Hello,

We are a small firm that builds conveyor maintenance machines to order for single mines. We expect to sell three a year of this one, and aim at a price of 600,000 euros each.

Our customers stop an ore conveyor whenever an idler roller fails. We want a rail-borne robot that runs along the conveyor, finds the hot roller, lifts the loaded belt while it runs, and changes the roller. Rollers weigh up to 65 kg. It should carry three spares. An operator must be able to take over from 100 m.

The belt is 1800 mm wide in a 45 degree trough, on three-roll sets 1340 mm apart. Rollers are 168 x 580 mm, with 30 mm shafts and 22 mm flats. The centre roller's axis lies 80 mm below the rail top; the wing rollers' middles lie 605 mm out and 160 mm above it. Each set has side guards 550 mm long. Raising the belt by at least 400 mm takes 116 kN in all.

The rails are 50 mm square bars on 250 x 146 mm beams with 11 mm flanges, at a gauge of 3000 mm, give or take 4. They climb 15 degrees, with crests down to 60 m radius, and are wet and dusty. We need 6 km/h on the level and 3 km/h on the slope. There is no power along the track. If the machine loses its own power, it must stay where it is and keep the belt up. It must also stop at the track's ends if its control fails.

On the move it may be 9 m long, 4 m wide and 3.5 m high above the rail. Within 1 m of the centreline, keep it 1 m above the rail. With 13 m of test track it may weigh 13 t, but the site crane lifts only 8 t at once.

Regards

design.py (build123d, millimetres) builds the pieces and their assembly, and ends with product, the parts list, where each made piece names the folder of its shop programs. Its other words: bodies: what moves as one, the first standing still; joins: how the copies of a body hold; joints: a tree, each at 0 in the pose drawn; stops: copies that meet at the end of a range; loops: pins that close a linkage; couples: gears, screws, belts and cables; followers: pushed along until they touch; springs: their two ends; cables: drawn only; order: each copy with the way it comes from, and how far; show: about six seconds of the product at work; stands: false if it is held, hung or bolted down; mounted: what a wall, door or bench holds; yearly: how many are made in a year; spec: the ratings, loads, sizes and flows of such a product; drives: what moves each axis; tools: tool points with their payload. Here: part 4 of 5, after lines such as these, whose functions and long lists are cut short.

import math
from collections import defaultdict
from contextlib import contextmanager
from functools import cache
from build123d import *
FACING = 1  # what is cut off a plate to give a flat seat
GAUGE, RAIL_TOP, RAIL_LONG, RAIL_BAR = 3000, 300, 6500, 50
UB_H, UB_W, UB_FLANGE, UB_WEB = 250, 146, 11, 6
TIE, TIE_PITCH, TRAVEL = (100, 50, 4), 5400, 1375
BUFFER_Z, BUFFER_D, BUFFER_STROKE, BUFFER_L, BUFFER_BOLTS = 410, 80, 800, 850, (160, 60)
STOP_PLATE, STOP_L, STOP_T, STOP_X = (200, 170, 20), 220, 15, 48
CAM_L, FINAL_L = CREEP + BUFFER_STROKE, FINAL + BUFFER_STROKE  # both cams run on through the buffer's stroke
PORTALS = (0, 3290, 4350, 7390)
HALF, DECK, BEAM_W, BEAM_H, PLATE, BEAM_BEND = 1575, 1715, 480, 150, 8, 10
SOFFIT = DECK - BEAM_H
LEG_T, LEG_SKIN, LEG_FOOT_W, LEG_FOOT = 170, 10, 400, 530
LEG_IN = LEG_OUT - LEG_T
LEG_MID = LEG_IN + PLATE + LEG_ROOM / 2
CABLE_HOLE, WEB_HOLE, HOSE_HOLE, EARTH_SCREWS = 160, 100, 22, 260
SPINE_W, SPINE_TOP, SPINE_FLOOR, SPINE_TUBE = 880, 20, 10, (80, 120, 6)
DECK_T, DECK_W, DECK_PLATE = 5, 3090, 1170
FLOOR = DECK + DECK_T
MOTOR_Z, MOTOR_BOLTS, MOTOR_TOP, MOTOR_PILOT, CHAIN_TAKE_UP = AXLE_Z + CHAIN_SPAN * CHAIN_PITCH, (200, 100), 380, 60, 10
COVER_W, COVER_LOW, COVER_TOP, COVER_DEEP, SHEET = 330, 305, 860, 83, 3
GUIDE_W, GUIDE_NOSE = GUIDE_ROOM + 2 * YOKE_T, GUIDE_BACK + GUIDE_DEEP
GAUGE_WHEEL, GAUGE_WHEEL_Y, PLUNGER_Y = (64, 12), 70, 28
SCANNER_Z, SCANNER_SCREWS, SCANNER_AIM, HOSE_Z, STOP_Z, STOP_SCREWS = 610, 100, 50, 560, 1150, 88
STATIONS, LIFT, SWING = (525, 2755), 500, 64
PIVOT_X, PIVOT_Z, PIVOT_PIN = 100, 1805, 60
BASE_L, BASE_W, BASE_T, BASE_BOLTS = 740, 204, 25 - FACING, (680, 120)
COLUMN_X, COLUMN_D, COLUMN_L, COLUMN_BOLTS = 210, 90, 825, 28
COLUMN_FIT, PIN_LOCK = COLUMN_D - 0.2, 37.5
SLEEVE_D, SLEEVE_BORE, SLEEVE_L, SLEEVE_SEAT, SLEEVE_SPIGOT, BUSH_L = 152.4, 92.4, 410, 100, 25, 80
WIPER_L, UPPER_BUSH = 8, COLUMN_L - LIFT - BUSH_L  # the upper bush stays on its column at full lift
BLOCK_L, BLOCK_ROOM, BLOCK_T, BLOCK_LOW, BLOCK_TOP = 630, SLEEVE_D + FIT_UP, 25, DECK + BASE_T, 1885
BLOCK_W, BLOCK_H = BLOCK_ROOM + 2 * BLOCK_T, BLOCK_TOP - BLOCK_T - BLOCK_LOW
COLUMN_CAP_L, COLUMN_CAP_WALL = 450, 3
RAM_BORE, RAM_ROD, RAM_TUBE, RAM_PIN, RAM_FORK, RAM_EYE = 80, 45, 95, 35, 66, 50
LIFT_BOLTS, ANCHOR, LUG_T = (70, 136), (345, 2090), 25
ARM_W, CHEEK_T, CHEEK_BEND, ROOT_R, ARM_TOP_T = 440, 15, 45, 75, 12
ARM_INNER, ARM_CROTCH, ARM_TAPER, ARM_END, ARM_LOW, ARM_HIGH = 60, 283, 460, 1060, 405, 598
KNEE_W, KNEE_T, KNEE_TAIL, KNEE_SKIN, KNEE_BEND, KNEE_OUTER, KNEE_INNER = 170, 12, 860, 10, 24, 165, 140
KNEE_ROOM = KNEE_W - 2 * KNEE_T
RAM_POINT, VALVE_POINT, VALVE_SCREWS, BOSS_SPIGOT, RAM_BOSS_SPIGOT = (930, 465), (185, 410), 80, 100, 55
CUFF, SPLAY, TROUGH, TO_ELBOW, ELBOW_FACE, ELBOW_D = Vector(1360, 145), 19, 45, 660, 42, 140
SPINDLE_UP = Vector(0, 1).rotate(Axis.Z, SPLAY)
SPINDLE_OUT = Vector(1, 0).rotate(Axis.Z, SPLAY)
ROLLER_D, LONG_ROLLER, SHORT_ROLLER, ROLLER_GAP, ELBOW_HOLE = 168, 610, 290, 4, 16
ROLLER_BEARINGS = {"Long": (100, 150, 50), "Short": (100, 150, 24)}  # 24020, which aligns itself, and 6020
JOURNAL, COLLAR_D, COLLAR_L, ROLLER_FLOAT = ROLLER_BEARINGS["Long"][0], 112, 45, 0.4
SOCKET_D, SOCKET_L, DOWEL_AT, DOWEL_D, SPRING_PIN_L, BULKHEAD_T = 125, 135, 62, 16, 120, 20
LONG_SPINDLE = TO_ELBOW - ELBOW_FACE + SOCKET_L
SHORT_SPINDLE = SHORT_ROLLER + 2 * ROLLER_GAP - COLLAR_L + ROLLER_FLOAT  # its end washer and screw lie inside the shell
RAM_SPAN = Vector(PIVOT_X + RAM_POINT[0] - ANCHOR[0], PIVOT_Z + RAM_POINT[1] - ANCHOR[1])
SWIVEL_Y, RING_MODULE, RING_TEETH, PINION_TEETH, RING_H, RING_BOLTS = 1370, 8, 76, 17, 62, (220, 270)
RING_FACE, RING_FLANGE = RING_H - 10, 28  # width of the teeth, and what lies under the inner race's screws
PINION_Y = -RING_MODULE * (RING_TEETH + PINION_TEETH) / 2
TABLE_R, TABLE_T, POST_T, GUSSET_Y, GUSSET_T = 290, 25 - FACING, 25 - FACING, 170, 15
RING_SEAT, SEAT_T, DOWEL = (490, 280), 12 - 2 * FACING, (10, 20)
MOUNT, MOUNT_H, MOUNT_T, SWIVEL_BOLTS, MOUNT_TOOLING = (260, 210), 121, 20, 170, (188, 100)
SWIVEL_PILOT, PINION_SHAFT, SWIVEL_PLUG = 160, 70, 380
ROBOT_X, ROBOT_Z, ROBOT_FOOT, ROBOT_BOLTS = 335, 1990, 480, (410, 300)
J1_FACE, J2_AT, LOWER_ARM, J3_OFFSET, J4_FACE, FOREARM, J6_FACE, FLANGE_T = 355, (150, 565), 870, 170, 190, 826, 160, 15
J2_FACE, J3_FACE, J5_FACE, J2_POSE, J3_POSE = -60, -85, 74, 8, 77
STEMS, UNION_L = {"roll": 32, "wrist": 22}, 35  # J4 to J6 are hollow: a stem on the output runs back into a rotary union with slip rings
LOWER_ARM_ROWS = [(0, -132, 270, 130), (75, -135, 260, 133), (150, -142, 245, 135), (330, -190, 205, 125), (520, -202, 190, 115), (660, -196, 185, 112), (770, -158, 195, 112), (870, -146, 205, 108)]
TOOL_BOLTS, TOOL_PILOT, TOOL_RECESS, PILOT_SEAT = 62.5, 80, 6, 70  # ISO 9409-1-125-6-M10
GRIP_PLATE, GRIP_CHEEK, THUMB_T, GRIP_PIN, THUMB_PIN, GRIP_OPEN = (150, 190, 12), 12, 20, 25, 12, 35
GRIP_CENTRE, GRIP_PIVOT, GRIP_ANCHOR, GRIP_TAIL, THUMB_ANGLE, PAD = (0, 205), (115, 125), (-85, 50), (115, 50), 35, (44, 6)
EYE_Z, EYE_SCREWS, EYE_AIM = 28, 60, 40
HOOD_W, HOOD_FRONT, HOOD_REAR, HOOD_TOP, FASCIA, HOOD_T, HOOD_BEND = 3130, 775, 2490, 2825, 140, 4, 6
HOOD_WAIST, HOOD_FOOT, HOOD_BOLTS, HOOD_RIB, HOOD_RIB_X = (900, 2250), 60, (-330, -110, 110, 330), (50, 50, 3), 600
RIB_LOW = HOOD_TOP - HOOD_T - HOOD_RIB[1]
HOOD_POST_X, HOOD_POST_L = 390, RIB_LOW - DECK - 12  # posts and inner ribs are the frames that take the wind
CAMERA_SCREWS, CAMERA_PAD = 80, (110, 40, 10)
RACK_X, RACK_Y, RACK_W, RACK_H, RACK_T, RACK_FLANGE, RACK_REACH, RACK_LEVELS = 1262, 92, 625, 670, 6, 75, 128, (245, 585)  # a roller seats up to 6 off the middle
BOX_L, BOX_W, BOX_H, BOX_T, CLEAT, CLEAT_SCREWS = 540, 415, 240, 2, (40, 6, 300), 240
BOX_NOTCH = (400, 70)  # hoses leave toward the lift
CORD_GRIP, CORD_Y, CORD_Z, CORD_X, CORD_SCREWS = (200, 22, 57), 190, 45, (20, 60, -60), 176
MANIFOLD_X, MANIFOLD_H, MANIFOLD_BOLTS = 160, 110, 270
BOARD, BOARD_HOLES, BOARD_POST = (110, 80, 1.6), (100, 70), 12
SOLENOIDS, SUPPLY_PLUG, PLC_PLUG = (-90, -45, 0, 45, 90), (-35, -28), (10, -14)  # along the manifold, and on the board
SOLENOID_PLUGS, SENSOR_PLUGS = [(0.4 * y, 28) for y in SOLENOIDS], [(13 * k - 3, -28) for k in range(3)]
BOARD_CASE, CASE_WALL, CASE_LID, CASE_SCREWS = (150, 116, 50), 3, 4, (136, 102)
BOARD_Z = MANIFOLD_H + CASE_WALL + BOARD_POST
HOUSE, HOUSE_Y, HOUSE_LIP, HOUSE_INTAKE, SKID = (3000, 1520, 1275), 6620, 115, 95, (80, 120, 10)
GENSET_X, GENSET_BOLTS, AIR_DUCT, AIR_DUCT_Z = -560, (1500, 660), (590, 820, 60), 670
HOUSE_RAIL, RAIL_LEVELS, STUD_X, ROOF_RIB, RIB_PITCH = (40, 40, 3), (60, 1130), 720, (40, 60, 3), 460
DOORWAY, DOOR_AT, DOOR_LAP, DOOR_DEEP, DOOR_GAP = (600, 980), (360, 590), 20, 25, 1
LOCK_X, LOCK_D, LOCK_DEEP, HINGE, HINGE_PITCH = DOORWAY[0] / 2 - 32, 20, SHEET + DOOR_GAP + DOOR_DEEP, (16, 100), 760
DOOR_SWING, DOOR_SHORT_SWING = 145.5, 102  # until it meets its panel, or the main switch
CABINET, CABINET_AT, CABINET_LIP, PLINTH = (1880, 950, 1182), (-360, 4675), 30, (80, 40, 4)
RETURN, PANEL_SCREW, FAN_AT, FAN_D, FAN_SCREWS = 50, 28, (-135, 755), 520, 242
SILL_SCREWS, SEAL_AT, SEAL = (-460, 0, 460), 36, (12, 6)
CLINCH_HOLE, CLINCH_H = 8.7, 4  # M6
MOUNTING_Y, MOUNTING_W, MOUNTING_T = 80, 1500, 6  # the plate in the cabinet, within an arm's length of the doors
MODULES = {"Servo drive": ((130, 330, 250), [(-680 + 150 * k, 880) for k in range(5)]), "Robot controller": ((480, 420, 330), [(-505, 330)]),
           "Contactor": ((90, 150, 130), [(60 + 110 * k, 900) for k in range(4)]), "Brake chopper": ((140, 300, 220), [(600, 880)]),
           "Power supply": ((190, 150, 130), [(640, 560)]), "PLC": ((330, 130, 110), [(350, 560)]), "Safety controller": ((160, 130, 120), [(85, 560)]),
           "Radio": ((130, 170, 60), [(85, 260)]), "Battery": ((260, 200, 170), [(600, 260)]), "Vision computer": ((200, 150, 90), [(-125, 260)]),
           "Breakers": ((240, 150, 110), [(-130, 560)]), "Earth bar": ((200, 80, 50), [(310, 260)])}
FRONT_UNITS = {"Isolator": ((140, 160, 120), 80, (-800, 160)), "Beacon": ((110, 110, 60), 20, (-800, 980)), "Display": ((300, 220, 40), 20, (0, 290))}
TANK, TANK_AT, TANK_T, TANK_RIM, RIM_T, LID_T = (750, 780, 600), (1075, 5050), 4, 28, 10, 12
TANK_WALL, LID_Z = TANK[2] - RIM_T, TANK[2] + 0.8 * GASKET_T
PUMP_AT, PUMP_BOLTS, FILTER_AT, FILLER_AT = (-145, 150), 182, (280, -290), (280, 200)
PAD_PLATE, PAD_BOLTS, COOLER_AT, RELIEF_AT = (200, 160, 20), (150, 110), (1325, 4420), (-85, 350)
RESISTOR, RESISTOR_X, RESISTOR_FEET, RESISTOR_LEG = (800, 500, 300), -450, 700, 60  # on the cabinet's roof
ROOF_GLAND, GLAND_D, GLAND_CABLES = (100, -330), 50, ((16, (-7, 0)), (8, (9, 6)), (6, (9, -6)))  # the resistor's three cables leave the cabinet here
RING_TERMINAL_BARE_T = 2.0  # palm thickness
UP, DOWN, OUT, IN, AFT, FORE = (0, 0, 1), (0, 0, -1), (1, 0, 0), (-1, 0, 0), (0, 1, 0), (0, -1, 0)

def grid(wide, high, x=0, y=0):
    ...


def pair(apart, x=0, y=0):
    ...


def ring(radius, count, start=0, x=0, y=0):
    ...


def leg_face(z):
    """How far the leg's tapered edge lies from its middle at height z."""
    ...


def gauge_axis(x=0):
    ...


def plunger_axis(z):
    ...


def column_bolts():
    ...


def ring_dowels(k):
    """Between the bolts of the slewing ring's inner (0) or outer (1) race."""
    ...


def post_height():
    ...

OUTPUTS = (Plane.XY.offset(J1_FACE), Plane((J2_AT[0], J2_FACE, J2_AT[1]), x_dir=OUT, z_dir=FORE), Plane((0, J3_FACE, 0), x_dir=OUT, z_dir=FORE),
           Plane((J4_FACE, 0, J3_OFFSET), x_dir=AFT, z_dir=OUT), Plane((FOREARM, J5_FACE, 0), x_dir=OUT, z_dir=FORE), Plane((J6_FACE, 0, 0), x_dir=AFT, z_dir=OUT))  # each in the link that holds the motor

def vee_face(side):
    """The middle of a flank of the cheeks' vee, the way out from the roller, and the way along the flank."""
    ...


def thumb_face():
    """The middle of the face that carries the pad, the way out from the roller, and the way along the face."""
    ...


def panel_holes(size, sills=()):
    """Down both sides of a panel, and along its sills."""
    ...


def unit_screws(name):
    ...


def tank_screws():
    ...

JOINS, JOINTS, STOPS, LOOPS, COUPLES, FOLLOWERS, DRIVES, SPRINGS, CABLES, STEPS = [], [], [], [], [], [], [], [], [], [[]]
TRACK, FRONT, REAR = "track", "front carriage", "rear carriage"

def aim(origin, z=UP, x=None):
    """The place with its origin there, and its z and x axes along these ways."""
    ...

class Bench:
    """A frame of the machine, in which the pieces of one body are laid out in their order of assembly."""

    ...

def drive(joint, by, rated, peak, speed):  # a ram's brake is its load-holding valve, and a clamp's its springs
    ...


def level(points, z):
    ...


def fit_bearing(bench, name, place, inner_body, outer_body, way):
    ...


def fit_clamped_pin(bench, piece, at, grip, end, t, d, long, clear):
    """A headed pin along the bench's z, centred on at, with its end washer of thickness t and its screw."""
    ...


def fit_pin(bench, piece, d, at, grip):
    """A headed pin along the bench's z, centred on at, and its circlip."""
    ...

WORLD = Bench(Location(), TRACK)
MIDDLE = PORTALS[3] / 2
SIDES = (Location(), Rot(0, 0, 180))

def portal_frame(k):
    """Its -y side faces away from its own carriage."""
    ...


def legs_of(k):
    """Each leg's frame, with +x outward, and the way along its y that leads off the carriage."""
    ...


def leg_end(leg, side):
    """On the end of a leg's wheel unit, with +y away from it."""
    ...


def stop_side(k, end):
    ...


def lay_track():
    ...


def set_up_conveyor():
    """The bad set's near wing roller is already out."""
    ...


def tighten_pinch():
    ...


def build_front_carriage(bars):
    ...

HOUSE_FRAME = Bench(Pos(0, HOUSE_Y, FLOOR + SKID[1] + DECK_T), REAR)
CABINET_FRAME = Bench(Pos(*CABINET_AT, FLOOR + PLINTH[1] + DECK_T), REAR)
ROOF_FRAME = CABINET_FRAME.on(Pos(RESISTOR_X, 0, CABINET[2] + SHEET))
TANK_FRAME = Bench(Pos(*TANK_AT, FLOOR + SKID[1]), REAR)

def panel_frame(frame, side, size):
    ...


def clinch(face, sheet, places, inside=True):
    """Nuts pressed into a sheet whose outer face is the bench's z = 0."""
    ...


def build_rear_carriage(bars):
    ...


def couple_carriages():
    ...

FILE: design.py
def close_track(beams, bars):
    reach, (_, high, t) = MIDDLE + TRAVEL + LEG_FOOT_W / 2 + GUIDE_NOSE + BUFFER_L, STOP_PLATE
    for turn, s, seat in zip(SIDES, (1, -1), ("Spring seat-8", "Spring seat-1")):
        for x in (-GAUGE / 2, GAUGE / 2):
            end = WORLD.on(Pos(x, MIDDLE + s * reach, 0) * turn)
            face = end.put("Stop plate", aim((0, t, RAIL_TOP + high / 2), FORE), weld=[bars[x > 0, 3 * (s > 0)]])
            end.put("End stop", *[aim((at, t, UB_H), OUT) for at in (-STOP_X - STOP_T, STOP_X)], weld=face + [beams[2 * (x > 0) + (s > 0)]])
            buffer = end.put("Buffer", aim((0, 0, BUFFER_Z), FORE), way=FORE, travel=BUFFER_STROKE + 140)
            end.screws(12, 40, FORE, [(at, -20, z) for at, z in grid(*BUFFER_BOLTS, y=BUFFER_Z)])
        STOPS.append({"joint": "travel", "at": s * TRAVEL, "between": [seat] + buffer})
    for (y, _), beam in zip(pair(2 * (TRAVEL + BUFFER_STROKE) - FINAL_L, PORTALS[2] - LEG_FOOT_W / 2 - GUIDE_NOSE - PLUNGER_Y), beams[2:]):
        WORLD.put("Final cam", Pos(GAUGE / 2, y, UB_FLANGE), path=[(0, 0, 20), (-100, 0, 0)], weld=[beam])


def weld_lifting_arm(arm):
    """arm: x outward, y up, z along the pivot."""
    cuff = arm.on(aim(CUFF, SPINDLE_UP, SPINDLE_OUT))
    near = arm.put("Knee side", Pos(0, 0, -KNEE_W / 2))
    arm.put("Ram boss", Pos(*RAM_POINT, -KNEE_W / 2), weld=near)
    with arm.group("socket"):
        socket = cuff.put("Knee socket", Location())
        heads = [cuff.put("Knee bulkhead", Pos(0, 0, s), way=way, weld=socket)[0] for s, way in ((0, DOWN), (SOCKET_L - BULKHEAD_T - 10, UP))]
    JOINS.extend([head, near[0], "weld"] for head in heads)
    skins = [arm.put(skin, Location(), weld=near + heads)[0] for skin in ("Knee back", "Knee belly")]
    with arm.group("knee side"):
        far = arm.put("Knee side", Pos(0, 0, KNEE_ROOM / 2))
        arm.put("Ram boss", aim((*RAM_POINT, KNEE_W / 2), DOWN), way=DOWN, weld=far)
    JOINS.extend([far[0], other, "weld"] for other in skins + heads)
    cheeks = []
    for hand, s, side in (("Rear", 1, near), ("Front", -1, far)):
        with arm.group("cheek", (0, 0, -s)):
            cheeks += arm.put(f"{hand} cheek", place := aim((0, 0, -s * ARM_W / 2), (0, 0, s), (s, 0, 0)))
            arm.put("Pivot boss", place, way=(0, 0, s), weld=cheeks[-1:])
            flange = arm.put(f"{hand} flange", place, way=(0, 0, s), weld=cheeks[-1:])
        JOINS.extend([piece, side[0], "weld"] for piece in cheeks[-1:] + flange)
    arm.put("Arm top", aim((0, ARM_HIGH, 0), AFT), way=AFT, weld=cheeks + near + far)


def fit_roller(spindle, size, long, body):
    """spindle: z along it from the elbow's face."""
    shell, seat = spindle.on(Pos(0, 0, ROLLER_GAP), body), COLLAR_L - ROLLER_GAP
    with shell.group("roller", UP, long + 200):
        tube = shell.put(f"{size} roller", Location())
        shell.put(f"{size} lagging", Location(), travel=long + 20, glue=tube)
        for z, way in ((seat, DOWN), (long - seat - ROLLER_BEARINGS[size][2], UP)):
            _, outer = fit_bearing(shell, {"Long": "Roller bearing", "Short": "Tip bearing"}[size], Pos(0, 0, z), spindle.body, body, way)
            JOINS.append([outer, tube[0], "press"])
    shell.joint(body, "hinge", spindle.body, (0, 0, long / 2), UP)


def fit_rollers(arm, n, inward):
    elbow, tip = CUFF - SPINDLE_UP * TO_ELBOW, (-SPINDLE_UP).rotate(Axis.Z, -TROUGH)
    faces = (elbow + SPINDLE_UP * ELBOW_FACE, elbow + tip * ELBOW_FACE)
    long, short = arm.on(aim(faces[0], SPINDLE_UP, SPINDLE_OUT)), arm.on(aim(faces[1], tip, tip.rotate(Axis.Z, 90)))
    with long.group("rollers", DOWN, SOCKET_L + 30):
        wedge = arm.put("Elbow", aim((faces[0] + faces[1]) / 2, UP, (faces[1] - faces[0]).normalized()))
        long.put("Long spindle", Location(), weld=wedge)
        short.put("Short spindle", Location(), weld=wedge)
        fit_roller(short, "Short", SHORT_ROLLER, f"short roller {n}")
        short.put("Spindle washer", Pos(0, 0, SHORT_SPINDLE), travel=60)
        short.screws(20, 45, UP, [(0, 0, SHORT_SPINDLE + 10)])
        fit_roller(long, "Long", LONG_ROLLER, f"long roller {n}")
        long.put("Roller spacer", Pos(0, 0, LONG_SPINDLE - SOCKET_L - COLLAR_L), travel=200)
    arm.put("Spring pin", Pos(CUFF + SPINDLE_UP * DOWEL_AT) * Pos(0, 0, -SPRING_PIN_L / 2), way=inward, travel=180, press=[f"Knee socket-{n}"])
    long.put("Spindle washer", Pos(0, 0, LONG_SPINDLE), travel=330)
    long.screws(20, 45, UP, [(0, 0, LONG_SPINDLE + 10)])


def station_frame(k):
    return Bench(Pos(0, STATIONS[k], 0) * SIDES[k], FRONT)


def arm_frame(k, j):
    return station_frame(k).on(SIDES[j] * aim((PIVOT_X, 0, PIVOT_Z), FORE), f"swing {2 * k + j + 1}")


def ram_frame(k, j):
    return station_frame(k).on(SIDES[j] * aim((ANCHOR[0], 0, ANCHOR[1]), FORE) * Rot(0, 0, math.degrees(math.atan2(RAM_SPAN.Y, RAM_SPAN.X))), f"ram {2 * k + j + 1}")


def valve_frame(k, j):
    s = (1, -1)[j]
    return arm_frame(k, j).on(aim((*VALVE_POINT, s * ARM_W / 2), (0, 0, s), (s, 0, 0)))


def build_lift(k):
    station, name = station_frame(k), f"lift {k + 1}"
    block, middle, eye, lugs = station.on(body=name), BLOCK_LOW + BLOCK_H / 2, aim((ANCHOR[0], LUG_T / 2, ANCHOR[1]), FORE), []
    with station.group("lift", UP, 900):
        base = station.put("Lift base", Pos(0, 0, DECK))
        station.put("Column", *[Pos(x, 0, BLOCK_LOW) for x, _ in pair(2 * COLUMN_X)])
        station.screws(16, 50, DOWN, level(column_bolts(), DECK))
        with block.group("lift block", UP, 900):
            top = block.put("Block top", Pos(0, 0, BLOCK_TOP - BLOCK_T))
            sleeves = block.put("Guide sleeve", *[side * Pos(COLUMN_X, 0, BLOCK_LOW) for side in SIDES], weld=top)
            faces = block.put("Block face", *[side * aim((0, BLOCK_ROOM / 2, middle), AFT, IN) for side in SIDES], way=DOWN, weld=top + sleeves)
            block.put("Block end", *[side * aim((BLOCK_L / 2 - 12, 0, middle), OUT) for side in SIDES], way=DOWN, weld=top + faces)
            for side, sleeve in zip(SIDES, sleeves):
                lugs += block.on(side).put("Anchor lug", eye, way=OUT, weld=[sleeve])
            for side, sleeve, face, lug in zip(SIDES, sleeves, faces, lugs):
                for piece, z, way in (("Guide bush", WIPER_L, DOWN), ("Column wiper", 0, DOWN), ("Guide bush", UPPER_BUSH, UP)):
                    block.on(side).put(piece, Pos(COLUMN_X, 0, BLOCK_LOW + z), way=way, travel=200, press=[sleeve])
                block.on(side).put("Lug bush", eye, way=FORE, travel=40, press=[lug])
                block.on(side).put("Pivot bush", *[aim((x, BLOCK_W / 2, PIVOT_Z), AFT) for x, _ in pair(2 * PIVOT_X)], way=AFT, travel=50, press=[face])
        ram = station.unit(("Lift barrel", Pos(0, 0, BLOCK_TOP), name), ("Lift rod", Pos(0, 0, BLOCK_LOW)), travel=900)
        block.screws(16, 55, UP, level(grid(*LIFT_BOLTS), BLOCK_TOP + 30))
        station.screws(20, 55, DOWN, [(0, 0, DECK)])
    station.screws(16, 45, UP, level(grid(*BASE_BOLTS), BLOCK_LOW))
    station.joint(name, "slide", FRONT, (0, 0, PIVOT_Z), UP, [0, LIFT])
    STOPS.extend([{"joint": name, "at": 0, "between": [faces[0], base[0]]}, {"joint": name, "at": LIFT, "between": ram}])
    drive(name, ram[::-1], 80000, 80000, 50)
    for j, side in enumerate(SIDES):
        cap, arm, ram, n = block.on(side * Pos(COLUMN_X, 0, BLOCK_LOW + SLEEVE_L - SLEEVE_SPIGOT)), arm_frame(k, j), ram_frame(k, j), 2 * k + j + 1
        with cap.group("column cap", UP, 500):
            tube = cap.put("Column cap", Location())
            cap.put("Cap lid", Pos(0, 0, COLUMN_CAP_L), weld=tube)
        for s in (-1, 1):
            cap.screws(6, 12, (0, s, 0), [(0, s * SLEEVE_D / 2, SLEEVE_SPIGOT / 2)])
        cylinder = ram.unit(("Swing barrel", Location()), ("Swing rod", Location(), f"rod {n}"), way=OUT, travel=150)
        fit_pin(ram.on(body=name), "Anchor pin", RAM_PIN, (0, 0), RAM_FORK)
        with arm.group("lifting arm", AFT, 900):
            weld_lifting_arm(arm)
        arm.put("Pivot pin", Pos(0, 0, -ARM_W / 2), way=(UP, DOWN)[j], travel=ARM_W + 10)
        for face in (arm, arm.on(Rot(0, 180, 0))):
            face.put("Pivot cap", Pos(0, 0, ARM_W / 2), travel=40)
            face.screws(12, 30, UP, level(pair(28), ARM_W / 2 + 10))
            face.screws(6, 20, UP, [(0, PIN_LOCK, ARM_W / 2 + 10)])
        fit_clamped_pin(arm, "Knee pin", RAM_POINT, KNEE_W, "Shaft washer", 6, 12, 30, 160)
        fit_rollers(arm, n, (DOWN, UP)[j])
        valve_frame(k, j).put("Holding valve", Location(), travel=60)
        valve_frame(k, j).screws(8, 55, UP, level(pair(VALVE_SCREWS), 40))
        arm.joint(arm.body, "hinge", name, (0, 0, 0), DOWN, [0, SWING])
        ram.joint(ram.body, "hinge", name, (0, 0, 0), DOWN)
        ram.joint(f"rod {n}", "slide", ram.body, (300, 0, 0), OUT)
        arm.loop(f"rod {n}", arm.body, RAM_POINT, UP)
        STOPS.extend({"joint": arm.body, "at": angle, "between": cylinder} for angle in (0, SWING))
        drive(arm.body, cylinder, 17000, 17000, 5)  # closing, on its shortest lever of 213; the four rams take the pump's whole flow


SWIVEL = Bench(Pos(0, SWIVEL_Y, DECK), FRONT)
LINK_FRAMES = [aim((ROBOT_X, SWIVEL_Y, ROBOT_Z), OUT)] * 2
for link_step in (Pos(J2_AT[0], 0, J2_AT[1]) * Rot(0, J2_POSE, 0), Pos(0, 0, LOWER_ARM) * Rot(0, J3_POSE, 0), Pos(J4_FACE, 0, J3_OFFSET), Pos(FOREARM, 0, 0), aim((J6_FACE + FLANGE_T, 0, 0), OUT)):
    LINK_FRAMES.append(LINK_FRAMES[-1] * link_step)
LINKS = [Bench(at, body) for at, body in zip(LINK_FRAMES, ("swivel", "J1", "J2", "J3", "J4", "J5", "J6"))]
# Each axis: the link that holds its motor, its size, the reducer's ratio, its range from the pose, rated and peak N m, degrees a second
AXES = [(0, "main", 171, [-180, 180], 4200, 10500, 130), (1, "main", 171, [-90 - J2_POSE, 135 - J2_POSE], 4200, 10500, 120), (3, "elbow", 161, [-270, 5], 1600, 3900, 120),
        (3, "roll", 81, [-360, 360], 410, 1030, 225), (4, "wrist", 81, [-125, 125], 340, 850, 225), (5, "wrist", 81, [-360, 360], 340, 850, 225)]


def build_swivel():
    race, mount = SWIVEL.on(Pos(0, 0, SEAT_T)), SWIVEL.on(Pos(0, PINION_Y, MOUNT_H + MOUNT_T))
    table = race.on(Pos(0, 0, RING_H + TABLE_T), "swivel")
    SWIVEL.put(f"Grommet {SPINE_TOP}", Pos(0, 0, -SPINE_TOP), travel=40)
    race.put("Dowel", *[Pos(*p, -DOWEL[1] / 2) for p in ring_dowels(0)], travel=30, press=["Ring seat-1"])
    under_mount = [(0, 0, 15), (0, 70, 0), (0, 0, 400)]
    _, gear = race.unit(("Ring inner", Location()), ("Ring gear", Location(), "swivel"), path=under_mount)
    race.screws(16, 55, UP, level(ring(RING_BOLTS[0], 8), RING_FLANGE))
    with table.group("turntable", path=under_mount):
        disc = table.put("Turntable", aim((0, 0, 0), DOWN))
        post = table.put("Robot post", aim((ROBOT_X - POST_T, 0, post_height() / 2), OUT), weld=disc)
        table.put("Post gusset", *[aim((0, y + GUSSET_T / 2, 0), FORE) for y, _ in pair(2 * GUSSET_Y)], travel=500, weld=disc + post)
        table.put("Dowel", *[Pos(*p, -TABLE_T - DOWEL[1] / 2) for p in ring_dowels(1)], way=DOWN, travel=30, press=disc)
        LINKS[0].put("Dowel", *[Pos(*p, -DOWEL[1] / 2) for p in pair(ROBOT_BOLTS[0])], travel=30, press=post)
        table.put(f"Grommet {TABLE_T + FACING}", Pos(0, 0, -TABLE_T - FACING), travel=40)
    table.screws(16, 45, UP, level(ring(RING_BOLTS[1], 8, 22.5), 0))
    motor = mount.unit(("Swivel motor", Location()), ("Swivel pinion", Location(), "pinion"))
    mount.screws(12, 30, UP, level(grid(SWIVEL_BOLTS, SWIVEL_BOLTS), 15))
    race.joint("swivel", "hinge", FRONT, (0, 0, 28), UP, [-20, 200])
    mount.joint("pinion", "hinge", FRONT, (0, 0, 0), UP)
    COUPLES.append({"follows": "pinion", "drive": "swivel", "ratio": -RING_TEETH / PINION_TEETH, "between": [motor[1], gear]})
    drive("swivel", motor, 6100, 12400, 25)  # it holds J2's rated and peak torque, and the 1900 that the stretched arm asks on 15 degrees


def fit_robot():  # bought whole: its inner bolts and seals are left out, and the wrist's motors are drawn at their axes
    copies = [link.copy(f"Robot {piece}", Location()) for link, piece in zip(LINKS, ("base", "turret", "lower arm", "casing", "forearm", "wrist", "flange"))]
    for k, (holder, size, ratio, limits, *rating) in enumerate(AXES):
        face, other, name = LINKS[holder].on(OUTPUTS[k].location), LINKS[2 * k + 1 - holder].body, f"J{k + 1}"
        parts = [face.copy(f"{size.capitalize()} {piece}", Location(), body) for piece, body in (("stator", None), ("rotor", f"{name} rotor"), ("reducer", None), ("output", other))]
        parts += [face.copy(f"{size.capitalize()} union", Location())] if size in STEMS else []
        face.joint(name, "hinge", LINKS[k].body, (0, 0, 0), DOWN if k in (1, 2, 4) else UP, limits)
        face.joint(f"{name} rotor", "hinge", face.body, (0, 0, 0), UP)
        COUPLES.append({"follows": f"{name} rotor", "drive": name, "ratio": ratio, "between": [parts[1], parts[3]], "unit": True})
        drive(name, parts[:2], *rating)
        copies += parts
    LINKS[0].step(copies, UP, 300)
    for x, _ in pair(ROBOT_BOLTS[0]):
        LINKS[0].screws(20, 60, UP, [(x, y, 35) for y, _ in pair(ROBOT_BOLTS[1])], aside=(x / 2, 0, 0))


def fit_gripper():
    hand, side = LINKS[6], LINKS[6].on(aim((0, 0, 0), FORE))
    thumb, ram, span, pads = side.on(body="grip"), side.on(Pos(*GRIP_ANCHOR), "grip ram"), GRIP_PLATE[1], []
    with hand.group("gripper", UP, 30):
        back = hand.put("Gripper plate", Location())
        cheeks = side.put("Gripper cheek", Pos(0, 0, -span / 2), Pos(0, 0, span / 2 - GRIP_CHEEK), way=AFT, weld=back)
        hand.put("Gripper pilot", Location(), way=DOWN, travel=30, press=back)
        hand.put("Dowel", Pos(0, TOOL_BOLTS, GRIP_PLATE[2] - DOWEL[1]), way=DOWN, travel=30, press=back)
        for cheek, s in zip(cheeks, (-1, 1)):
            for face, outward, along in map(vee_face, (-1, 1)):
                pads += side.put("Cheek pad", aim(face + Vector(0, 0, s * (span - GRIP_CHEEK) / 2), -outward, along), way=-outward, travel=30, glue=[cheek])
            eye = side.on(aim((0, EYE_Z, s * span / 2), (0, 0, s), (s, 0, 0)))
            eye.put("Tool camera", Location(), travel=30)
            eye.screws(5, 12, UP, level(pair(EYE_SCREWS), 4))
    hand.screws(10, 25, UP, level(ring(TOOL_BOLTS, 6), GRIP_PLATE[2]))
    with thumb.group("thumb", AFT, 260):
        finger = thumb.put("Gripper thumb", Pos(0, 0, -THUMB_T / 2))
        face, outward, along = thumb_face()
        thumb.put("Thumb pad", aim(face, -outward, along), way=-outward, travel=30, glue=finger)
        cylinder = ram.unit(("Grip barrel", Location()), ("Grip rod", Location(), "grip rod"), way=IN, travel=60)
        fit_pin(thumb, "Thumb pin", THUMB_PIN, GRIP_TAIL, THUMB_T + 13)
    for at, way in ((GRIP_PIVOT, OUT), (GRIP_ANCHOR, IN)):
        side.put("Gripper spacer", Pos(*at, THUMB_T / 2 + 0.3), aim((*at, -THUMB_T / 2 - 0.3), DOWN), way=way, travel=80)
        fit_clamped_pin(side, "Gripper pin", at, span, "Gripper washer", 4, 8, 20, 20)
    side.joint("grip", "hinge", "J6", GRIP_PIVOT, DOWN, [0, GRIP_OPEN])
    side.joint("grip ram", "hinge", "J6", GRIP_ANCHOR, UP)
    ram.joint("grip rod", "slide", "grip ram", (100, 0, 0), OUT)
    side.loop("grip rod", "grip", GRIP_TAIL, UP)
    drive("grip", cylinder, 515, 515, 60)  # closing, at 140 bar: 3.9 kN on the thumb's pad, and 2.6 kN along the roller at a friction of 0.3
    return pads


def fit_front_unit(face, name, sheet):
    """face: z = 0 is the outside of the sheet that carries it."""
    clinch(face, sheet, unit_screws(name))
    face.put(name, Pos(*FRONT_UNITS[name][2]), travel=40)
    face.screws(6, 10, UP, level(unit_screws(name), 3), 140)


def door_frames(face, middle, first):
    """Each of a pair of doors: the middle of its doorway on the panel's outer face, with x toward its lock."""
    return [face.on(Pos(middle, DOOR_AT[1], SHEET) * side * Pos(-DOOR_AT[0], 0, 0), f"door {first + k}") for k, side in enumerate(SIDES)]


def hang_door(leaf, piece, panel, swing, stop=None):
    fixed, outer, core = leaf.on(body=REAR), leaf.on(Pos(0, 0, DOOR_GAP + DOOR_DEEP)), leaf.body.replace("door", "lock")
    lock, axis = outer.on(Pos(LOCK_X, 0, 0)), (-DOORWAY[0] / 2 - DOOR_LAP - HINGE[0] / 2, HINGE[0] / 2)
    fixed.put("Door seal", Location(), travel=40, glue=panel)
    with leaf.group("door", UP, 80):
        sheet = outer.put(piece, aim((0, 0, 0), DOWN))
        if piece == "Display door":
            fit_front_unit(outer.on(SIDES[1]), "Display", sheet)
        barrel_and_core = lock.unit(("Door lock", Location()), ("Lock core", Location(), core), travel=50)
        lock.put("Lock nut", aim((0, 0, -SHEET), DOWN), way=DOWN, travel=40)
    for s in (-1, 1):  # the pins face each other, so that the door can't lift off
        at = (axis[0], s * HINGE_PITCH / 2, axis[1])
        pin, socket = fixed.unit(("Hinge pin", aim(at, (0, -s, 0), DOWN)), ("Hinge socket", aim(at, (0, s, 0), OUT), leaf.body), travel=40)
        JOINS.extend([[pin, panel[0], "weld"], [socket, sheet[0], "weld"]])
    cam = lock.on(body=core).put("Lock cam", Pos(0, 0, -LOCK_DEEP - 4), way=DOWN, travel=20)
    lock.on(body=core).screws(6, 10, DOWN, [(0, 0, -LOCK_DEEP - 4)])
    lock.joint(core, "hinge", leaf.body, (0, 0, 0), UP, holds_by=barrel_and_core)
    leaf.joint(leaf.body, "hinge", REAR, (axis[0], 0, axis[1]), FORE, [0, swing], after={core: 90}, holds_by=cam + panel)
    STOPS.append({"joint": leaf.body, "at": swing, "between": sheet + (stop or panel)})


def close_house():
    for side, piece in zip(SIDES, ("House front", "House back")):
        face = panel_frame(HOUSE_FRAME, side, HOUSE)
        with face.group("house panel", UP, 80):
            panel = face.put(piece, Location())
            rails = face.put("House rail", *[aim((0, z, -HOUSE_RAIL[1] / 2), OUT) for z in RAIL_LEVELS], way=DOWN, travel=60, weld=panel)
            face.put("House stud", *[aim((x, sum(RAIL_LEVELS) / 2, -HOUSE_RAIL[1] / 2), AFT) for x in (-STUD_X, 0, STUD_X)], way=DOWN, travel=60, weld=panel + rails)
            for leaf in door_frames(face, -STUD_X, 1) * (piece == "House front"):
                hang_door(leaf, "Door", panel, DOOR_SWING)
        face.screws(6, 12, UP, level(panel_holes(HOUSE), SHEET))


def close_cabinet():
    front, back = [panel_frame(CABINET_FRAME, side, CABINET).on(Pos(0, 0, CLINCH_H)) for side in SIDES]
    with front.group("cabinet front", UP, 80):
        panel = front.put("Cabinet front", Location())
        for name in ("Isolator", "Beacon"):
            fit_front_unit(front.on(Pos(0, 0, SHEET)), name, panel)
        left, right = door_frames(front, 0, 3)
        hang_door(left, "Door", panel, DOOR_SHORT_SWING, ["Isolator-1"])
        hang_door(right, "Display door", panel, DOOR_SWING)
    back.put("Cabinet panel", Location(), travel=80)
    for face in (front, back):
        face.screws(6, 10, UP, level(panel_holes(CABINET, SILL_SCREWS), SHEET), 200 if face is front else 5)
    return front, right


def fit_power():
    house, cabinet, lid = HOUSE_FRAME, CABINET_FRAME, TANK_FRAME.on(Pos(0, 0, LID_Z + LID_T))
    rear = WORLD.on(body=REAR)
    rear.put(f"Grommet {DECK_T}", Pos(0, PORTALS[2] + DECK_PLATE, DECK), travel=40)
    rear.put(f"Grommet {DECK_T}", Pos(0, PORTALS[2], FLOOR + PLINTH[1]), path=[(0, 0, 60), (0, -400, 0)])
    for k in (1, 2):
        portal_frame(k).put(f"Grommet {PLATE}", Pos(0, 0, SOFFIT), way=DOWN, travel=40)
    for k, x in ((1, -EARTH_SCREWS / 2), (2, -EARTH_SCREWS / 2), (2, EARTH_SCREWS / 2)):
        under = portal_frame(k).on(aim((x, 0, SOFFIT), DOWN, (-x, 0, 0)))
        under.put("Earth lug", Location(), travel=20)
        under.screws(8, 12, UP, [(0, 0, RING_TERMINAL_BARE_T)])
    house.put(f"Grommet {DECK_T}", Pos(0, 70, -DECK_T), travel=40)
    house.put(f"Grommet {DECK_T}", Pos(0, 70, -2 * DECK_T - SKID[1]), way=DOWN, travel=40)
    house.put("Genset", Pos(GENSET_X, 0, 0), way=AFT, travel=1400)
    house.screws(10, 25, UP, level(grid(*GENSET_BOLTS, GENSET_X), 10))
    wall = cabinet.on(aim((0, MOUNTING_Y - MOUNTING_T, 0), FORE))
    for name, (size, places) in MODULES.items():
        wall.put(name, *[Pos(*p) for p in places], travel=900)
        wall.screws(6, 10, UP, [(x, z + s * (size[1] / 2 + 12), 3) for x, z in places for s in (-1, 1)], 900)
    TANK_FRAME.put("Tank gasket", Pos(0, 0, TANK[2]))
    lid.put("Tank lid", Pos(0, 0, -LID_T))
    lid.screws(8, 25, UP, level(tank_screws(), 0))
    lid.put("Pump group", Pos(*PUMP_AT), travel=600)
    lid.screws(12, 30, UP, level(ring(PUMP_BOLTS, 4, 45, *PUMP_AT), 15))
    for piece, at in (("Return filter", FILTER_AT), ("Filler", FILLER_AT)):
        lid.put(piece, Pos(*at))
        lid.screws(8, 20, UP, level(pair(116, *at), 8))
    for piece, pad, aside in (("Relief block", TANK_FRAME.on(aim((RELIEF_AT[0], -TANK[1] / 2, RELIEF_AT[1]), FORE)), None), ("Oil cooler", Bench(Pos(*COOLER_AT, FLOOR), REAR), (0, -300, 0))):
        pad.put(piece, Pos(0, 0, PAD_PLATE[2]), travel=200)
        pad.screws(10, 30, UP, level(grid(*PAD_BOLTS), PAD_PLATE[2] + 12), aside=aside)


def fit_resistor():
    pads, entry = ROOF_FRAME.on(Pos(0, 0, PLINTH[1] + PAD_PLATE[2])), CABINET_FRAME.on(Pos(*ROOF_GLAND, CABINET[2]))
    pads.put("Brake resistor", Location())
    pads.screws(10, 30, UP, level(grid(RESISTOR_FEET + PAD_BOLTS[0], PAD_BOLTS[1]), 12), RESISTOR[2] + 100)
    entry.put("Roof gland", Pos(0, 0, SHEET), travel=40)
    entry.put("Gland nut", aim((0, 0, 0), DOWN), way=DOWN, travel=40)


def fit_deck_box(k):
    deck = portal_frame(k).on(Pos(0, 0, DECK))
    valves, board = deck.on(Pos(MANIFOLD_X, 0, 0)), deck.on(Pos(MANIFOLD_X, 0, MANIFOLD_H) * Rot(0, 0, 90))
    deck.put(f"Grommet {PLATE}", Pos(0, 0, -PLATE), travel=60)
    valves.put("Valve manifold", Location())
    valves.screws(8, 30, UP, [(0, y, 20) for y, _ in pair(MANIFOLD_BOLTS)])
    board.put("Board case", Location(), travel=30)
    board.put("Board standoff", *[Pos(*p, CASE_WALL) for p in grid(*BOARD_HOLES)], travel=70)
    board.put("Valve board", Pos(0, 0, CASE_WALL + BOARD_POST), travel=60)
    board.screws(4, 8, UP, level(grid(*BOARD_HOLES), CASE_WALL + BOARD_POST + BOARD[2]), 40)
    board.put("Board lid", Pos(0, 0, BOARD_CASE[2]), travel=30)
    board.screws(4, 10, UP, level(grid(*CASE_SCREWS), BOARD_CASE[2] + CASE_LID))
    deck.put("Cord grip", Pos(0, CORD_Y, 0), travel=300)
    deck.screws(8, 65, UP, level(pair(CORD_SCREWS, y=CORD_Y), CORD_GRIP[2]))
    with deck.group("deck box"):
        box = deck.put(("Front box", "Rear box")[k], aim((0, 0, BOX_H), DOWN))
        deck.put("Edge strip", Pos(0, (BOX_W - BOX_T) / 2, BOX_NOTCH[1]), way=DOWN, travel=30, glue=box)
    for s in (-1, 1):
        deck.screws(6, 10, (s, 0, 0), [(s * BOX_L / 2, y, 25) for y, _ in pair(CLEAT_SCREWS)])


def fit_hood():
    hood, half = Bench(Pos(0, (HOOD_FRONT + HOOD_REAR) / 2, 0), FRONT), (HOOD_REAR - HOOD_FRONT) / 2
    with hood.group("hood", UP, 1300):
        top = hood.put("Hood roof", aim((0, 0, HOOD_TOP), DOWN))
        ribs = {x: hood.put("Hood rib", aim((x, 0, RIB_LOW + HOOD_RIB[1] / 2), AFT), way=DOWN, weld=top) for x, _ in pair(2 * HOOD_RIB_X) + pair(2 * HOOD_POST_X)}
        walls = hood.put("Hood wall", *[side * Pos(0, -half, DECK) for side in SIDES], way=DOWN, weld=sum(ribs.values(), top))
        for x, y in grid(2 * HOOD_POST_X, 2 * (half - HOOD_T) - HOOD_RIB[0]):
            hood.put("Hood post", Pos(x, y, RIB_LOW - HOOD_POST_L / 2), way=(0, -y / abs(y), 0), travel=100, weld=ribs[x] + [walls[y > 0]])
        for x, _ in pair(2 * HOOD_RIB_X):
            eye = hood.on(aim((x, 0, RIB_LOW), DOWN, AFT))
            eye.put("Camera pad", Location(), travel=100, weld=ribs[x])
            eye.put("Camera", Pos(0, 0, CAMERA_PAD[2]), travel=100)
            eye.screws(5, 12, UP, level(pair(CAMERA_SCREWS), CAMERA_PAD[2] + 4))
    for s in (-1, 1):
        hood.screws(12, 20, UP, [(x, s * (half - 0.6 * HOOD_FOOT), DECK + HOOD_T) for x in HOOD_BOLTS], 60, aside=(0, -70 * s, 0))


def load_rollers(racks, pads):
    for k, level_index in ((0, 0), (0, 1), (1, 1)):
        WORLD.on(body=FRONT).put("Idler roller", aim((RACK_X + RACK_REACH, PORTALS[k] + RACK_Y, DECK + RACK_LEVELS[level_index]), AFT), path=[(0, 0, 100), (300, 0, 0)], rests=[racks[k]])
    LINKS[6].put("Idler roller", aim((0, 0, GRIP_CENTRE[1]), AFT, UP), path=[(0, 470, 0), (0, 0, -400)], rests=pads)  # the next one to go in, with its flats as the rack held them: the thumb grips it, and here it rests in the vee


RAIL_BEAMS, RAIL_BARS = lay_track()
IDLER_SETS = set_up_conveyor()
WORLD.joint("travel", "slide", TRACK, (GAUGE / 2, 0, RAIL_TOP), AFT, [-TRAVEL, TRAVEL], moves=FRONT)
WORLD.joint("rear travel", "slide", TRACK, (GAUGE / 2, PORTALS[2], RAIL_TOP), AFT, moves=REAR)
RACKS = build_front_carriage(RAIL_BARS)
build_rear_carriage(RAIL_BARS)
tighten_pinch()
couple_carriages()
close_track(RAIL_BEAMS, RAIL_BARS)
build_lift(0)

build_lift(1)
build_swivel()
fit_robot()
load_rollers(RACKS, fit_gripper())
fit_power()
close_house()
fit_resistor()
CABINET_FACE, DISPLAY_DOOR = close_cabinet()
fit_deck_box(0)
fit_deck_box(1)
fit_hood()

# ---------------------------------------------------------------- cables and hoses
# 400 V, 72 A: genset -> isolator on the cabinet's front -> two safety contactors in series -> a breaker each for five twin servo drives (eight wheel
#   motors of 14 A and the swivel motor of 6 A), the robot controller (J1 to J6, 18 A) and the pump's contactor (21 A). Each motor's cable carries its earth,
#   brake and encoder too. The PLC holds the sum under 72 A: full speed on the level, 3 km/h up or down 15 degrees.
# Braking: the drives' DC links are joined -> chopper -> resistor on the cabinet's roof, for the 23 kW of a descent and the 15 kJ of a stop. Its fan (0.6 A) has a
#   motor protector among the breakers, and runs whenever the drives are live; its thermal switch is a stop input.
# Earth: genset -> earth bar -> a screw of its own on the rear frame, which the cabinet is welded to -> strap -> front frame.
# 24 V, 40 A: isolator -> power supply, backed by the battery -> PLC, safety controller, vision computer, radio, fans, and through the fourth contactor all valves.
# Control: the PLC's fieldbus runs through the five drives, and to the robot controller and the display. The PLC starts and stops the genset,
#   switches the pump's contactor, and sounds the beacon before each move. The hood's cameras hang on the radio; the gripper's two go through the
#   robot's harness to its controller, which corrects each move by what they measure, and gives the PLC the machine's place at each idler set.
#   Each of the four scanners has a screened network cable of its own, which also powers it, to the vision computer; that tells the PLC which roller is hot.
# Each valve board (fuse 6.3 A) switches the plus side of five solenoids of 0.85 A: lift up and down, arms in and out, and a fifth, which opens
#   the gripper on the rear one and is spare on the front one. Each also feeds three stroke sensors, whose signals go back with their own return in its cable to the PLC.
# Stop: six buttons, the final switch and the radio, two channels each, and the resistor's thermal switch -> safety controller -> both main contactors, the valves' contactor,
#   the robot controller, and the 24 V and torque-off of each drive. The brakes and clamps then close by their springs, and the holding valves keep the belt up and the gripper shut.
# Speed: the measuring wheel isn't driven, and so gives the safety controller the true speed and place. It stops the machine if the wheels spin or skid, or if it runs away.
# Ends of the track: the PLC stops by that place. The limit switch only holds the speed to 0.3 m/s, over the last 1300. If both fail, the cam forces the final switch's
#   contacts open 100 before the buffers, as a broken wire does too, and the buffers take up to 42 kJ with the drives dead. It is backed off by hand, at a creep.
# Oil, 160 bar, 38 l/min: pump -> relief block -> both manifolds -> rams -> relief block -> cooler -> filter -> tank.
# Clamps: all eight hang on the relief block's 3/2 valve, behind its accumulator, and are open from 110 bar. Without power the valve drains them to the tank,
#   and their springs close them. The front four share one hose as far as a plain tee on the front manifold. The PLC drives off only when the line's pressure switch is made.
#   Each pair of hoses, out and back, is drawn as one, and fittings, cable ties and the putty that closes the grommets are left off

ON_FRONT, ON_REAR = WORLD.on(body=FRONT), WORLD.on(body=REAR)
DUCT, LANE, SAG = DECK - BEAM_H / 2 - 5, 25, 1440  # height of the runs inside the beams, their spacing, and the bottom of the loop, 70 over the conveyor's hoops


def via(bench, *points):
    return [(bench.body, Vector(bench.point(p))) for p in points]


def cable(d, corners, finish="black rubber"):
    """Runs straight from corner to corner, and takes each on a bend of 4.5 times its diameter, or a tighter one where there is less room."""
    ways = [(b[1] - a[1]).normalized() for a, b in zip(corners, corners[1:])]
    room = [(b[1] - a[1]).length * (0.95 if k in (0, len(ways) - 1) else 0.49) for k, (a, b) in enumerate(zip(corners, corners[1:]))]
    through = [(*corners[0], ways[0])]
    for k, (body, corner) in enumerate(corners[1:-1]):
        reach = min(max(4.5 * d * math.tan(math.radians(ways[k].get_angle(ways[k + 1]) / 2)), d), room[k], room[k + 1])
        through += [(body, corner - ways[k] * reach, ways[k]), (body, corner + ways[k + 1] * reach, ways[k + 1])]
    CABLES.append({"d": d, "finish": finish, "through": [[body, [round(v, 1) for v in p], [round(v, 3) for v in way]] for body, p, way in (*through, (*corners[-1], ways[-1]))]})


def terminal(name, n=0, row=-1, x=0, out=120):
    """From a module's upper (1) or lower (-1) terminal row, straight out into the cabinet."""
    (_, high, deep), places = MODULES[name]
    return via(CABINET_FRAME, *[(places[n][0] + x, MOUNTING_Y - MOUNTING_T - deep - s, places[n][1] + row * (high / 2 - 25)) for s in (0, out)])


def gland(name, x=0, y=0, out=150):
    """From a unit on the cabinet's front, straight into the cabinet."""
    at = FRONT_UNITS[name][2]
    return via(CABINET_FACE, *[(at[0] + x, at[1] + y, SHEET - 20 - s) for s in (0, out)])


def from_cabinet(start, i, j):
    """Down through the cabinet's floor, in lane i, j."""
    return start + via(ON_REAR, (LANE * i, PORTALS[2] + LANE * j, FLOOR + 260))


def along_beam(k, i, j, height=0):
    return via(WORLD.on(body=(FRONT, REAR)[k // 2]), (LANE * i, PORTALS[k] + LANE * j, DUCT + 18 * height))


def trunk(i, j):
    """The loop that hangs between the carriages."""
    return via(ON_REAR, (LANE * i, PORTALS[2] + LANE * j, SAG - LANE * j)) + via(ON_FRONT, (LANE * i, PORTALS[1] - LANE * j, SAG - LANE * j))


def board_plug(k, plug):
    return via(portal_frame(k), *[(MANIFOLD_X - plug[1], plug[0], DECK + BOARD_Z + z) for z in (12, 70)])


def from_board(k, plug, i, j):
    """From a valve board, down through the hole under its box."""
    return board_plug(k, plug) + via(portal_frame(k), (LANE * i, LANE * j, DECK + BOARD_Z + 70))


def down_leg(leg, end, z, aside=0):
    """From height z in the beam, down inside a leg and past its gearmotor, to the hole in its inner face."""
    return via(leg, (LEG_MID, 28 * end, z), (LEG_MID, 28 * end, 1400), *[(LEG_MID - aside, y * end, high) for y, high in ((110, 1200), (110, SCANNER_Z), (0, SCANNER_Z))], (LEG_IN, 0, SCANNER_Z))


def lay_cabinet_wiring():
    mains = [(22, gland("Isolator", 18, 12), terminal("Contactor", 0, 1, out=260)), (22, terminal("Contactor", 0), terminal("Contactor", 1)), (22, terminal("Contactor", 1, 1, out=200), terminal("Breakers", row=1, x=95, out=220)),
             (14, terminal("Breakers", x=90, out=280), terminal("Contactor", 2, 1, out=260)), (14, terminal("Breakers", x=-90, out=300), terminal("Robot controller", 0, 1, 150, 80)),
             (10, gland("Isolator", 12, -24, 110), terminal("Power supply", row=1, out=300)), *[(14, terminal("Breakers", x=25 * n - 60, out=260 + 20 * n), terminal("Servo drive", n, 1, out=120 + 20 * n)) for n in range(5)]]
    dc_link = [(12, terminal("Servo drive", n, 1, 30, 70), terminal("Servo drive", n + 1, 1, -30, 70)) for n in range(4)] + [(12, terminal("Servo drive", 4, 1, 30, 170), terminal("Brake chopper", row=1, out=200))]
    supply = [(10, terminal("Power supply", x=40), terminal("Battery", row=1, out=80)), (6, terminal("Power supply", x=-40), terminal("PLC", x=120)), (6, terminal("PLC", x=-120), terminal("Safety controller", x=30)),
              (8, terminal("Power supply", row=1, x=-25, out=140), terminal("Contactor", 3, 1, out=140)), (6, terminal("Contactor", 3, x=-12, out=50), terminal("PLC", row=1, x=60, out=70)),
              (6, terminal("Power supply", x=-70, out=160), terminal("Vision computer", row=1, x=-40, out=200))]
    safety = [(6, terminal("Safety controller", x=-30), terminal("Radio", row=1, out=180)), (6, terminal("Safety controller", row=1, x=-40, out=330), terminal("Robot controller", 0, 1, 175, 100)),
              (6, terminal("Safety controller", row=1, x=-20, out=200), terminal("Servo drive", 4, x=48, out=70)), *[(6, terminal("Safety controller", row=1, x=13 * n, out=60), terminal("Contactor", n, x=-27, out=50)) for n in (0, 1, 3)]]
    control = [(6, terminal("PLC", row=1, x=-120, out=260), terminal("Servo drive", 4, x=10)), (6, terminal("PLC", x=-80, out=340), terminal("Robot controller", 0, 1, 200)),
               (6, terminal("PLC", row=1, x=-60, out=70), terminal("Contactor", 2, x=-27, out=50)), (6, terminal("PLC", row=1, x=-20, out=330), gland("Beacon", out=90)),
               (6, terminal("PLC", x=-140, out=90), terminal("Vision computer", row=1, x=40, out=110))]
    chains = [(6, terminal("Servo drive", n, x=x, out=out), terminal("Servo drive", n + 1, x=-x, out=out)) for n in range(4) for x, out in ((10, 70), (48, 40))]  # fieldbus; 24 V and torque-off
    for d, a, b in mains + dc_link + supply + safety + control + chains:
        cable(d, a + b[::-1])
    x, y = FRONT_UNITS["Display"][2]
    cable(6, terminal("PLC", row=1, x=20, out=170) + via(CABINET_FACE, (620, 640, -260), (620, 420, -120)) + via(DISPLAY_DOOR, (-240, 40, -60), *[(-x, -y, DOOR_GAP + DOOR_DEEP - z) for z in (70, 20)]))  # with a loop for the door
    cable(7, terminal("Earth bar", row=1, x=60, out=360) + gland("Isolator", -10, -24, 70)[::-1], "green rubber")
    lug = lambda k, s, *more: via(portal_frame(k), *[(s * (EARTH_SCREWS / 2 - x), 0, SOFFIT - z) for x, z in ((23.5, 3.8), (60, 10), *more)])
    cable(7, from_cabinet(terminal("Earth bar", out=200), 2, -1.7) + via(ON_REAR, (2 * LANE, PORTALS[2] - 1.7 * LANE, SOFFIT - 30)) + lug(2, 1)[::-1], "green rubber")
    cable(7, lug(2, -1, (50, 110)) + lug(1, -1, (50, 110))[::-1], "green rubber")
    for s in (-1, 1):
        cable(6, terminal("Power supply", row=1, x=60 * s, out=330) + via(CABINET_FRAME, *[(s * (CABINET[0] / 2 - x), -s * FAN_AT[0] - 100, FAN_AT[1]) for x in (170, 90)]))


def lay_power():
    hatch = PORTALS[2] + DECK_PLATE
    cable(26, from_cabinet(gland("Isolator", -18, 12, 200), 0, 2) + along_beam(2, 0, 2) + via(ON_REAR, (0, HOUSE_Y + 70, DUCT))
          + via(HOUSE_FRAME, (0, 70, 35), (0, -420, 35), (0, -420, 800), (0, -180, 800)))
    cable(8, from_cabinet(terminal("PLC", x=-40, out=200), -2, 1.8) + along_beam(2, -2, 1.8) + via(ON_REAR, (-2 * LANE, HOUSE_Y + 70, DUCT))
          + via(HOUSE_FRAME, *[(-2 * LANE, y, z) for y, z in ((70, 35), (-420, 35), (-420, 800), (-180, 800))]), "grey rubber")  # start, stop and alarms
    sources = (terminal("Brake chopper", row=1, x=-35, out=150), terminal("Breakers", row=1, x=-95, out=300), terminal("Safety controller", row=1, x=58, out=290))  # DC, fan, thermal switch
    for k, (source, (d, (x, y))) in enumerate(zip(sources, GLAND_CABLES)):
        x, y, z, box = ROOF_GLAND[0] + x, ROOF_GLAND[1] + y, PLINTH[1] + PAD_PLATE[2] + RESISTOR_LEG + 50 + 35 * k, RESISTOR_X + 360
        cable(d, source + via(CABINET_FRAME, (x, y, CABINET[2] - 110), (x, y, CABINET[2] + z), (box + 70, -RESISTOR[1] / 2 - 30, CABINET[2] + z), (box, -RESISTOR[1] / 2 - 30, CABINET[2] + z)), ("black rubber", "black rubber", "yellow rubber")[k])
    cable(16, from_cabinet(terminal("Contactor", 2), 1, 2) + along_beam(2, 1, 2) + via(ON_REAR, (LANE, hatch, DUCT), (LANE, hatch, FLOOR + 60), (650, hatch, FLOOR + 60), (650, hatch, 2750), (650, 5020, 2750), (835, 5020, 2750)))
    cable(8, from_cabinet(terminal("PLC", x=80), 2, 1) + along_beam(2, 2, 1) + via(ON_REAR, (2 * LANE, hatch - 30, DUCT), (2 * LANE, hatch - 30, FLOOR + 30), (660, hatch - 30, FLOOR + 30), (660, COOLER_AT[1], FLOOR + 30), (COOLER_AT[0] - 150, COOLER_AT[1], FLOOR + 120), (COOLER_AT[0] - 50, COOLER_AT[1], FLOOR + 120)))
    cable(6, from_cabinet(terminal("PLC", x=100), -1, 2) + along_beam(2, -1, 2) + via(ON_REAR, (-LANE, hatch - 45, DUCT), (-LANE, hatch - 45, FLOOR + 30), (680, hatch - 45, FLOOR + 30), (680, 4500, FLOOR + 30),
          (TANK_AT[0] + RELIEF_AT[0], 4500, FLOOR + 30), (TANK_AT[0] + RELIEF_AT[0], 4500, 2190), (TANK_AT[0] + RELIEF_AT[0], 4530, 2190)), "grey rubber")  # the pump block's valves
    lanes = [(2, -1, 1), (-2, -1, 1), (2, 0, 0), (-2, 0, 0), (2, 1, -1), (-2, 1, -1), (1, 1, 1), (-1, 1, 1)]
    for n, (i, j, height) in enumerate(lanes):
        k, side = n // 2, 1 - 2 * (n % 2)
        way = from_cabinet(terminal("Servo drive", k, x=30 * side), i, j)
        way += (trunk(i, j) + along_beam(1, i, -j, height) + along_beam(0, i, 0, height) * (k == 0)) if k < 2 else along_beam(2, i, j, height) + along_beam(3, i, 0, height) * (k == 3)
        x = side * (HALF - LEG_SKIN - 74)
        cable(14, way + via(WORLD.on(body=way[-1][0]), (x, PORTALS[k], way[-1][1].Z), (x, PORTALS[k], MOTOR_Z + MOTOR_TOP)), "orange rubber")
    hole, plug = SWIVEL_Y + PINION_Y - 100, DECK + MOUNT_H + MOUNT_T + SWIVEL_PLUG
    cable(12, from_cabinet(terminal("Servo drive", 4, x=-30), -1, -1) + trunk(-1, -1) + along_beam(1, -1, 1, 1)
          + via(ON_FRONT, (-LANE, 1900, DUCT + 18), (-220, 1400, DUCT), (-220, hole + 12, DUCT), (-220, hole + 12, 2000), (-200, hole + 100, plug), (-85, hole + 100, plug)), "orange rubber")


def lay_signals():
    for k, i in ((0, 1), (1, -1)):
        for source, plug, lane in ((terminal("PLC", x=15 * i), PLC_PLUG, (i, -2)), (terminal("Contactor", 3, x=12 + 8 * i, out=220), SUPPLY_PLUG, (0, k - 2))):
            way = from_cabinet(source, *lane) + trunk(*lane) + (along_beam(1, lane[0], 2, -1) + along_beam(0, lane[0], -2, -1)) * (k == 0)
            cable(10, way + from_board(k, plug, lane[0] * (1 - 2 * k), lane[1])[::-1], "grey rubber")
        for y, plug in zip(SOLENOIDS, SOLENOID_PLUGS):
            cable(5, board_plug(k, plug) + via(portal_frame(k), (MANIFOLD_X - 100, y, DECK + MANIFOLD_H + 60), (MANIFOLD_X - 100, y, DECK + 70), (MANIFOLD_X - 66, y, DECK + 70)), "grey rubber")
        for (leg, end), s in zip(legs_of(k), (1, -1)):
            i, j = 0.5 * s * (1 - 2 * k), k - 0.5  # the scanners' network cables
            way = from_cabinet(terminal("Vision computer", x=25 * s + 15 * k, out=260), i, j) + trunk(i, j) + along_beam(1, i, -j, 0.5) + along_beam(0, i, 0.5, 0.5) * (k == 0)
            cable(6, way + down_leg(leg, end, DUCT + 9), "blue rubber")
        block = station_frame(k).on(body=f"lift {k + 1}")
        cable(6, board_plug(k, SENSOR_PLUGS[2]) + via(portal_frame(k), (60, 135, DECK + 190), (CORD_X[0], 135, DECK + CORD_Z), (CORD_X[0], 270, DECK + CORD_Z), (-420, 266, DECK + 110), (-280, 266, DECK + 350)) + via(block, (20, -262, 2350), (20, -47, 2350)), "grey rubber")
        for j, s in enumerate((1, -1)):  # the swing rams' sensors: up to the block, and in between the arms
            cable(6, board_plug(k, SENSOR_PLUGS[j]) + via(portal_frame(k), (70 + 10 * s, 135, DECK + 190), (CORD_X[1 + j], 135, DECK + CORD_Z), (CORD_X[1 + j], 240, DECK + CORD_Z), (s * 680, 240, DECK + CORD_Z), (s * 680, 200, DECK + 230))
                  + via(block, (s * 50, -320, ANCHOR[1]), (s * 50, -90, ANCHOR[1]), (s * ANCHOR[0], -90, ANCHOR[1])) + via(ram_frame(k, j), (80, -90, s * 70), (80, -90, 0), (80, -53, 0)), "grey rubber")
    hole, ceiling = SWIVEL_Y + PINION_Y - 100, RIB_LOW - CAMERA_PAD[2] - 20
    for s in (-1, 1):
        x, i, post = -220 + 10 * s, 1 + 0.15 * s, s * (HOOD_POST_X + 35)
        cable(6, from_cabinet(terminal("Radio", x=25 * s, out=220), i, -1) + trunk(i, -1) + along_beam(1, i, 1, -1) + via(ON_FRONT, (LANE * i, 1900, DUCT - 18), (x, 1400, DUCT - 18), (x, hole - 10, DUCT - 18), (x, hole - 10, DECK + 50),
              (post, HOOD_FRONT + 75, DECK + 50), (post, HOOD_FRONT + 12, DECK + 130), (post, HOOD_FRONT + 12, ceiling), (s * HOOD_RIB_X, HOOD_FRONT + 12, ceiling), (s * HOOD_RIB_X, (HOOD_FRONT + HOOD_REAR) / 2 - 31, ceiling)), "grey rubber")
    for k, x in ((0, 20), (2, 12), (3, 4)):
        for (leg, end), s in zip(legs_of(k), (-1, 1) if k == 3 else (1, -1)):
            side, j = stop_side(k, end), 0.4 * (k - 1.5)
            way = from_cabinet(terminal("Safety controller", x=x * s, out=200), 2.6 * s, j)
            way += trunk(2.6 * s, j) + along_beam(1, 2.6 * s, -j, -1) if k == 0 else along_beam(2, 2.6 * s, j, -1) * (k == 3)
            cable(7, way + along_beam(k, 2.6 * s, abs(j), -1) + via(leg, (LEG_MID + 28, 0, DUCT - 18), (LEG_MID + 28, 0, 1400), (LEG_MID, 110 * side, STOP_Z), (LEG_MID, side * leg_face(STOP_Z), STOP_Z)), "yellow rubber")
    cable(6, from_cabinet(terminal("Safety controller", x=42, out=200), 2, 1.8) + along_beam(2, 2, 1.8, -1) + along_beam(3, 2, -1, -1) + down_leg(*legs_of(3)[0], DUCT - 18, 30), "yellow rubber")
    _, y, z = gauge_axis()
    leads = ([plunger_axis(200), plunger_axis(136)], [(-140, y, z + 120), (-140, y, z), gauge_axis(-90)])  # to the final switch, and to the encoder
    for (leg, end), lead, s in zip(legs_of(2), leads, (1, -1)):
        way = from_cabinet(terminal("Safety controller", x=56 * s, out=220), 1.5 * s, -0.5) + along_beam(2, 1.5 * s, -0.5, 0.5) + down_leg(leg, end, DUCT + 9)[:-1]
        cable(6, way + via(leg, *[(LEG_IN - 45, y * end, SCANNER_Z) for y in (0, LEG_FOOT_W / 2)]) + via(leg_end(leg, end), *lead), "yellow rubber")


def round_base(aside):
    """Up through the turntable, past J1's motor and out of the robot's base. A loop lies round the base and back, and rolls along it through J1's whole turn."""
    arc = lambda z, *angles: [Vector(228 + aside, 0, z).rotate(Axis.Z, angle) for angle in angles]
    return (via(SWIVEL, (aside, 0, DUCT - DECK)) + via(LINKS[0], (aside, 0, -ROBOT_X), (0, aside, -170), (-106, aside, -70), (-106, aside, 130), *arc(130, 180, 150, 120, 90), *arc(160, 66))
            + via(LINKS[1], *arc(260, 66), *arc(290, 90, 120, 150, 180, 210, 240), *arc(320, 270)))


def dress_pack(aside):
    """On through the lower arm, which it enters and leaves on the axes of J2 and J3, so that it only twists there."""
    inside = [(aside, side, along) for along, side, *_ in LOWER_ARM_ROWS[2:-1]]
    return (round_base(aside) + via(LINKS[1], (90 + aside, -228, 420), (J2_AT[0] + aside, -228, J2_AT[1] - 30)) + via(LINKS[2], (aside, -165, 30), *inside, (aside, -170, LOWER_ARM - 30))
            + via(LINKS[3], (aside + 20, -228, 25), (aside + 150, -228, J3_OFFSET)))
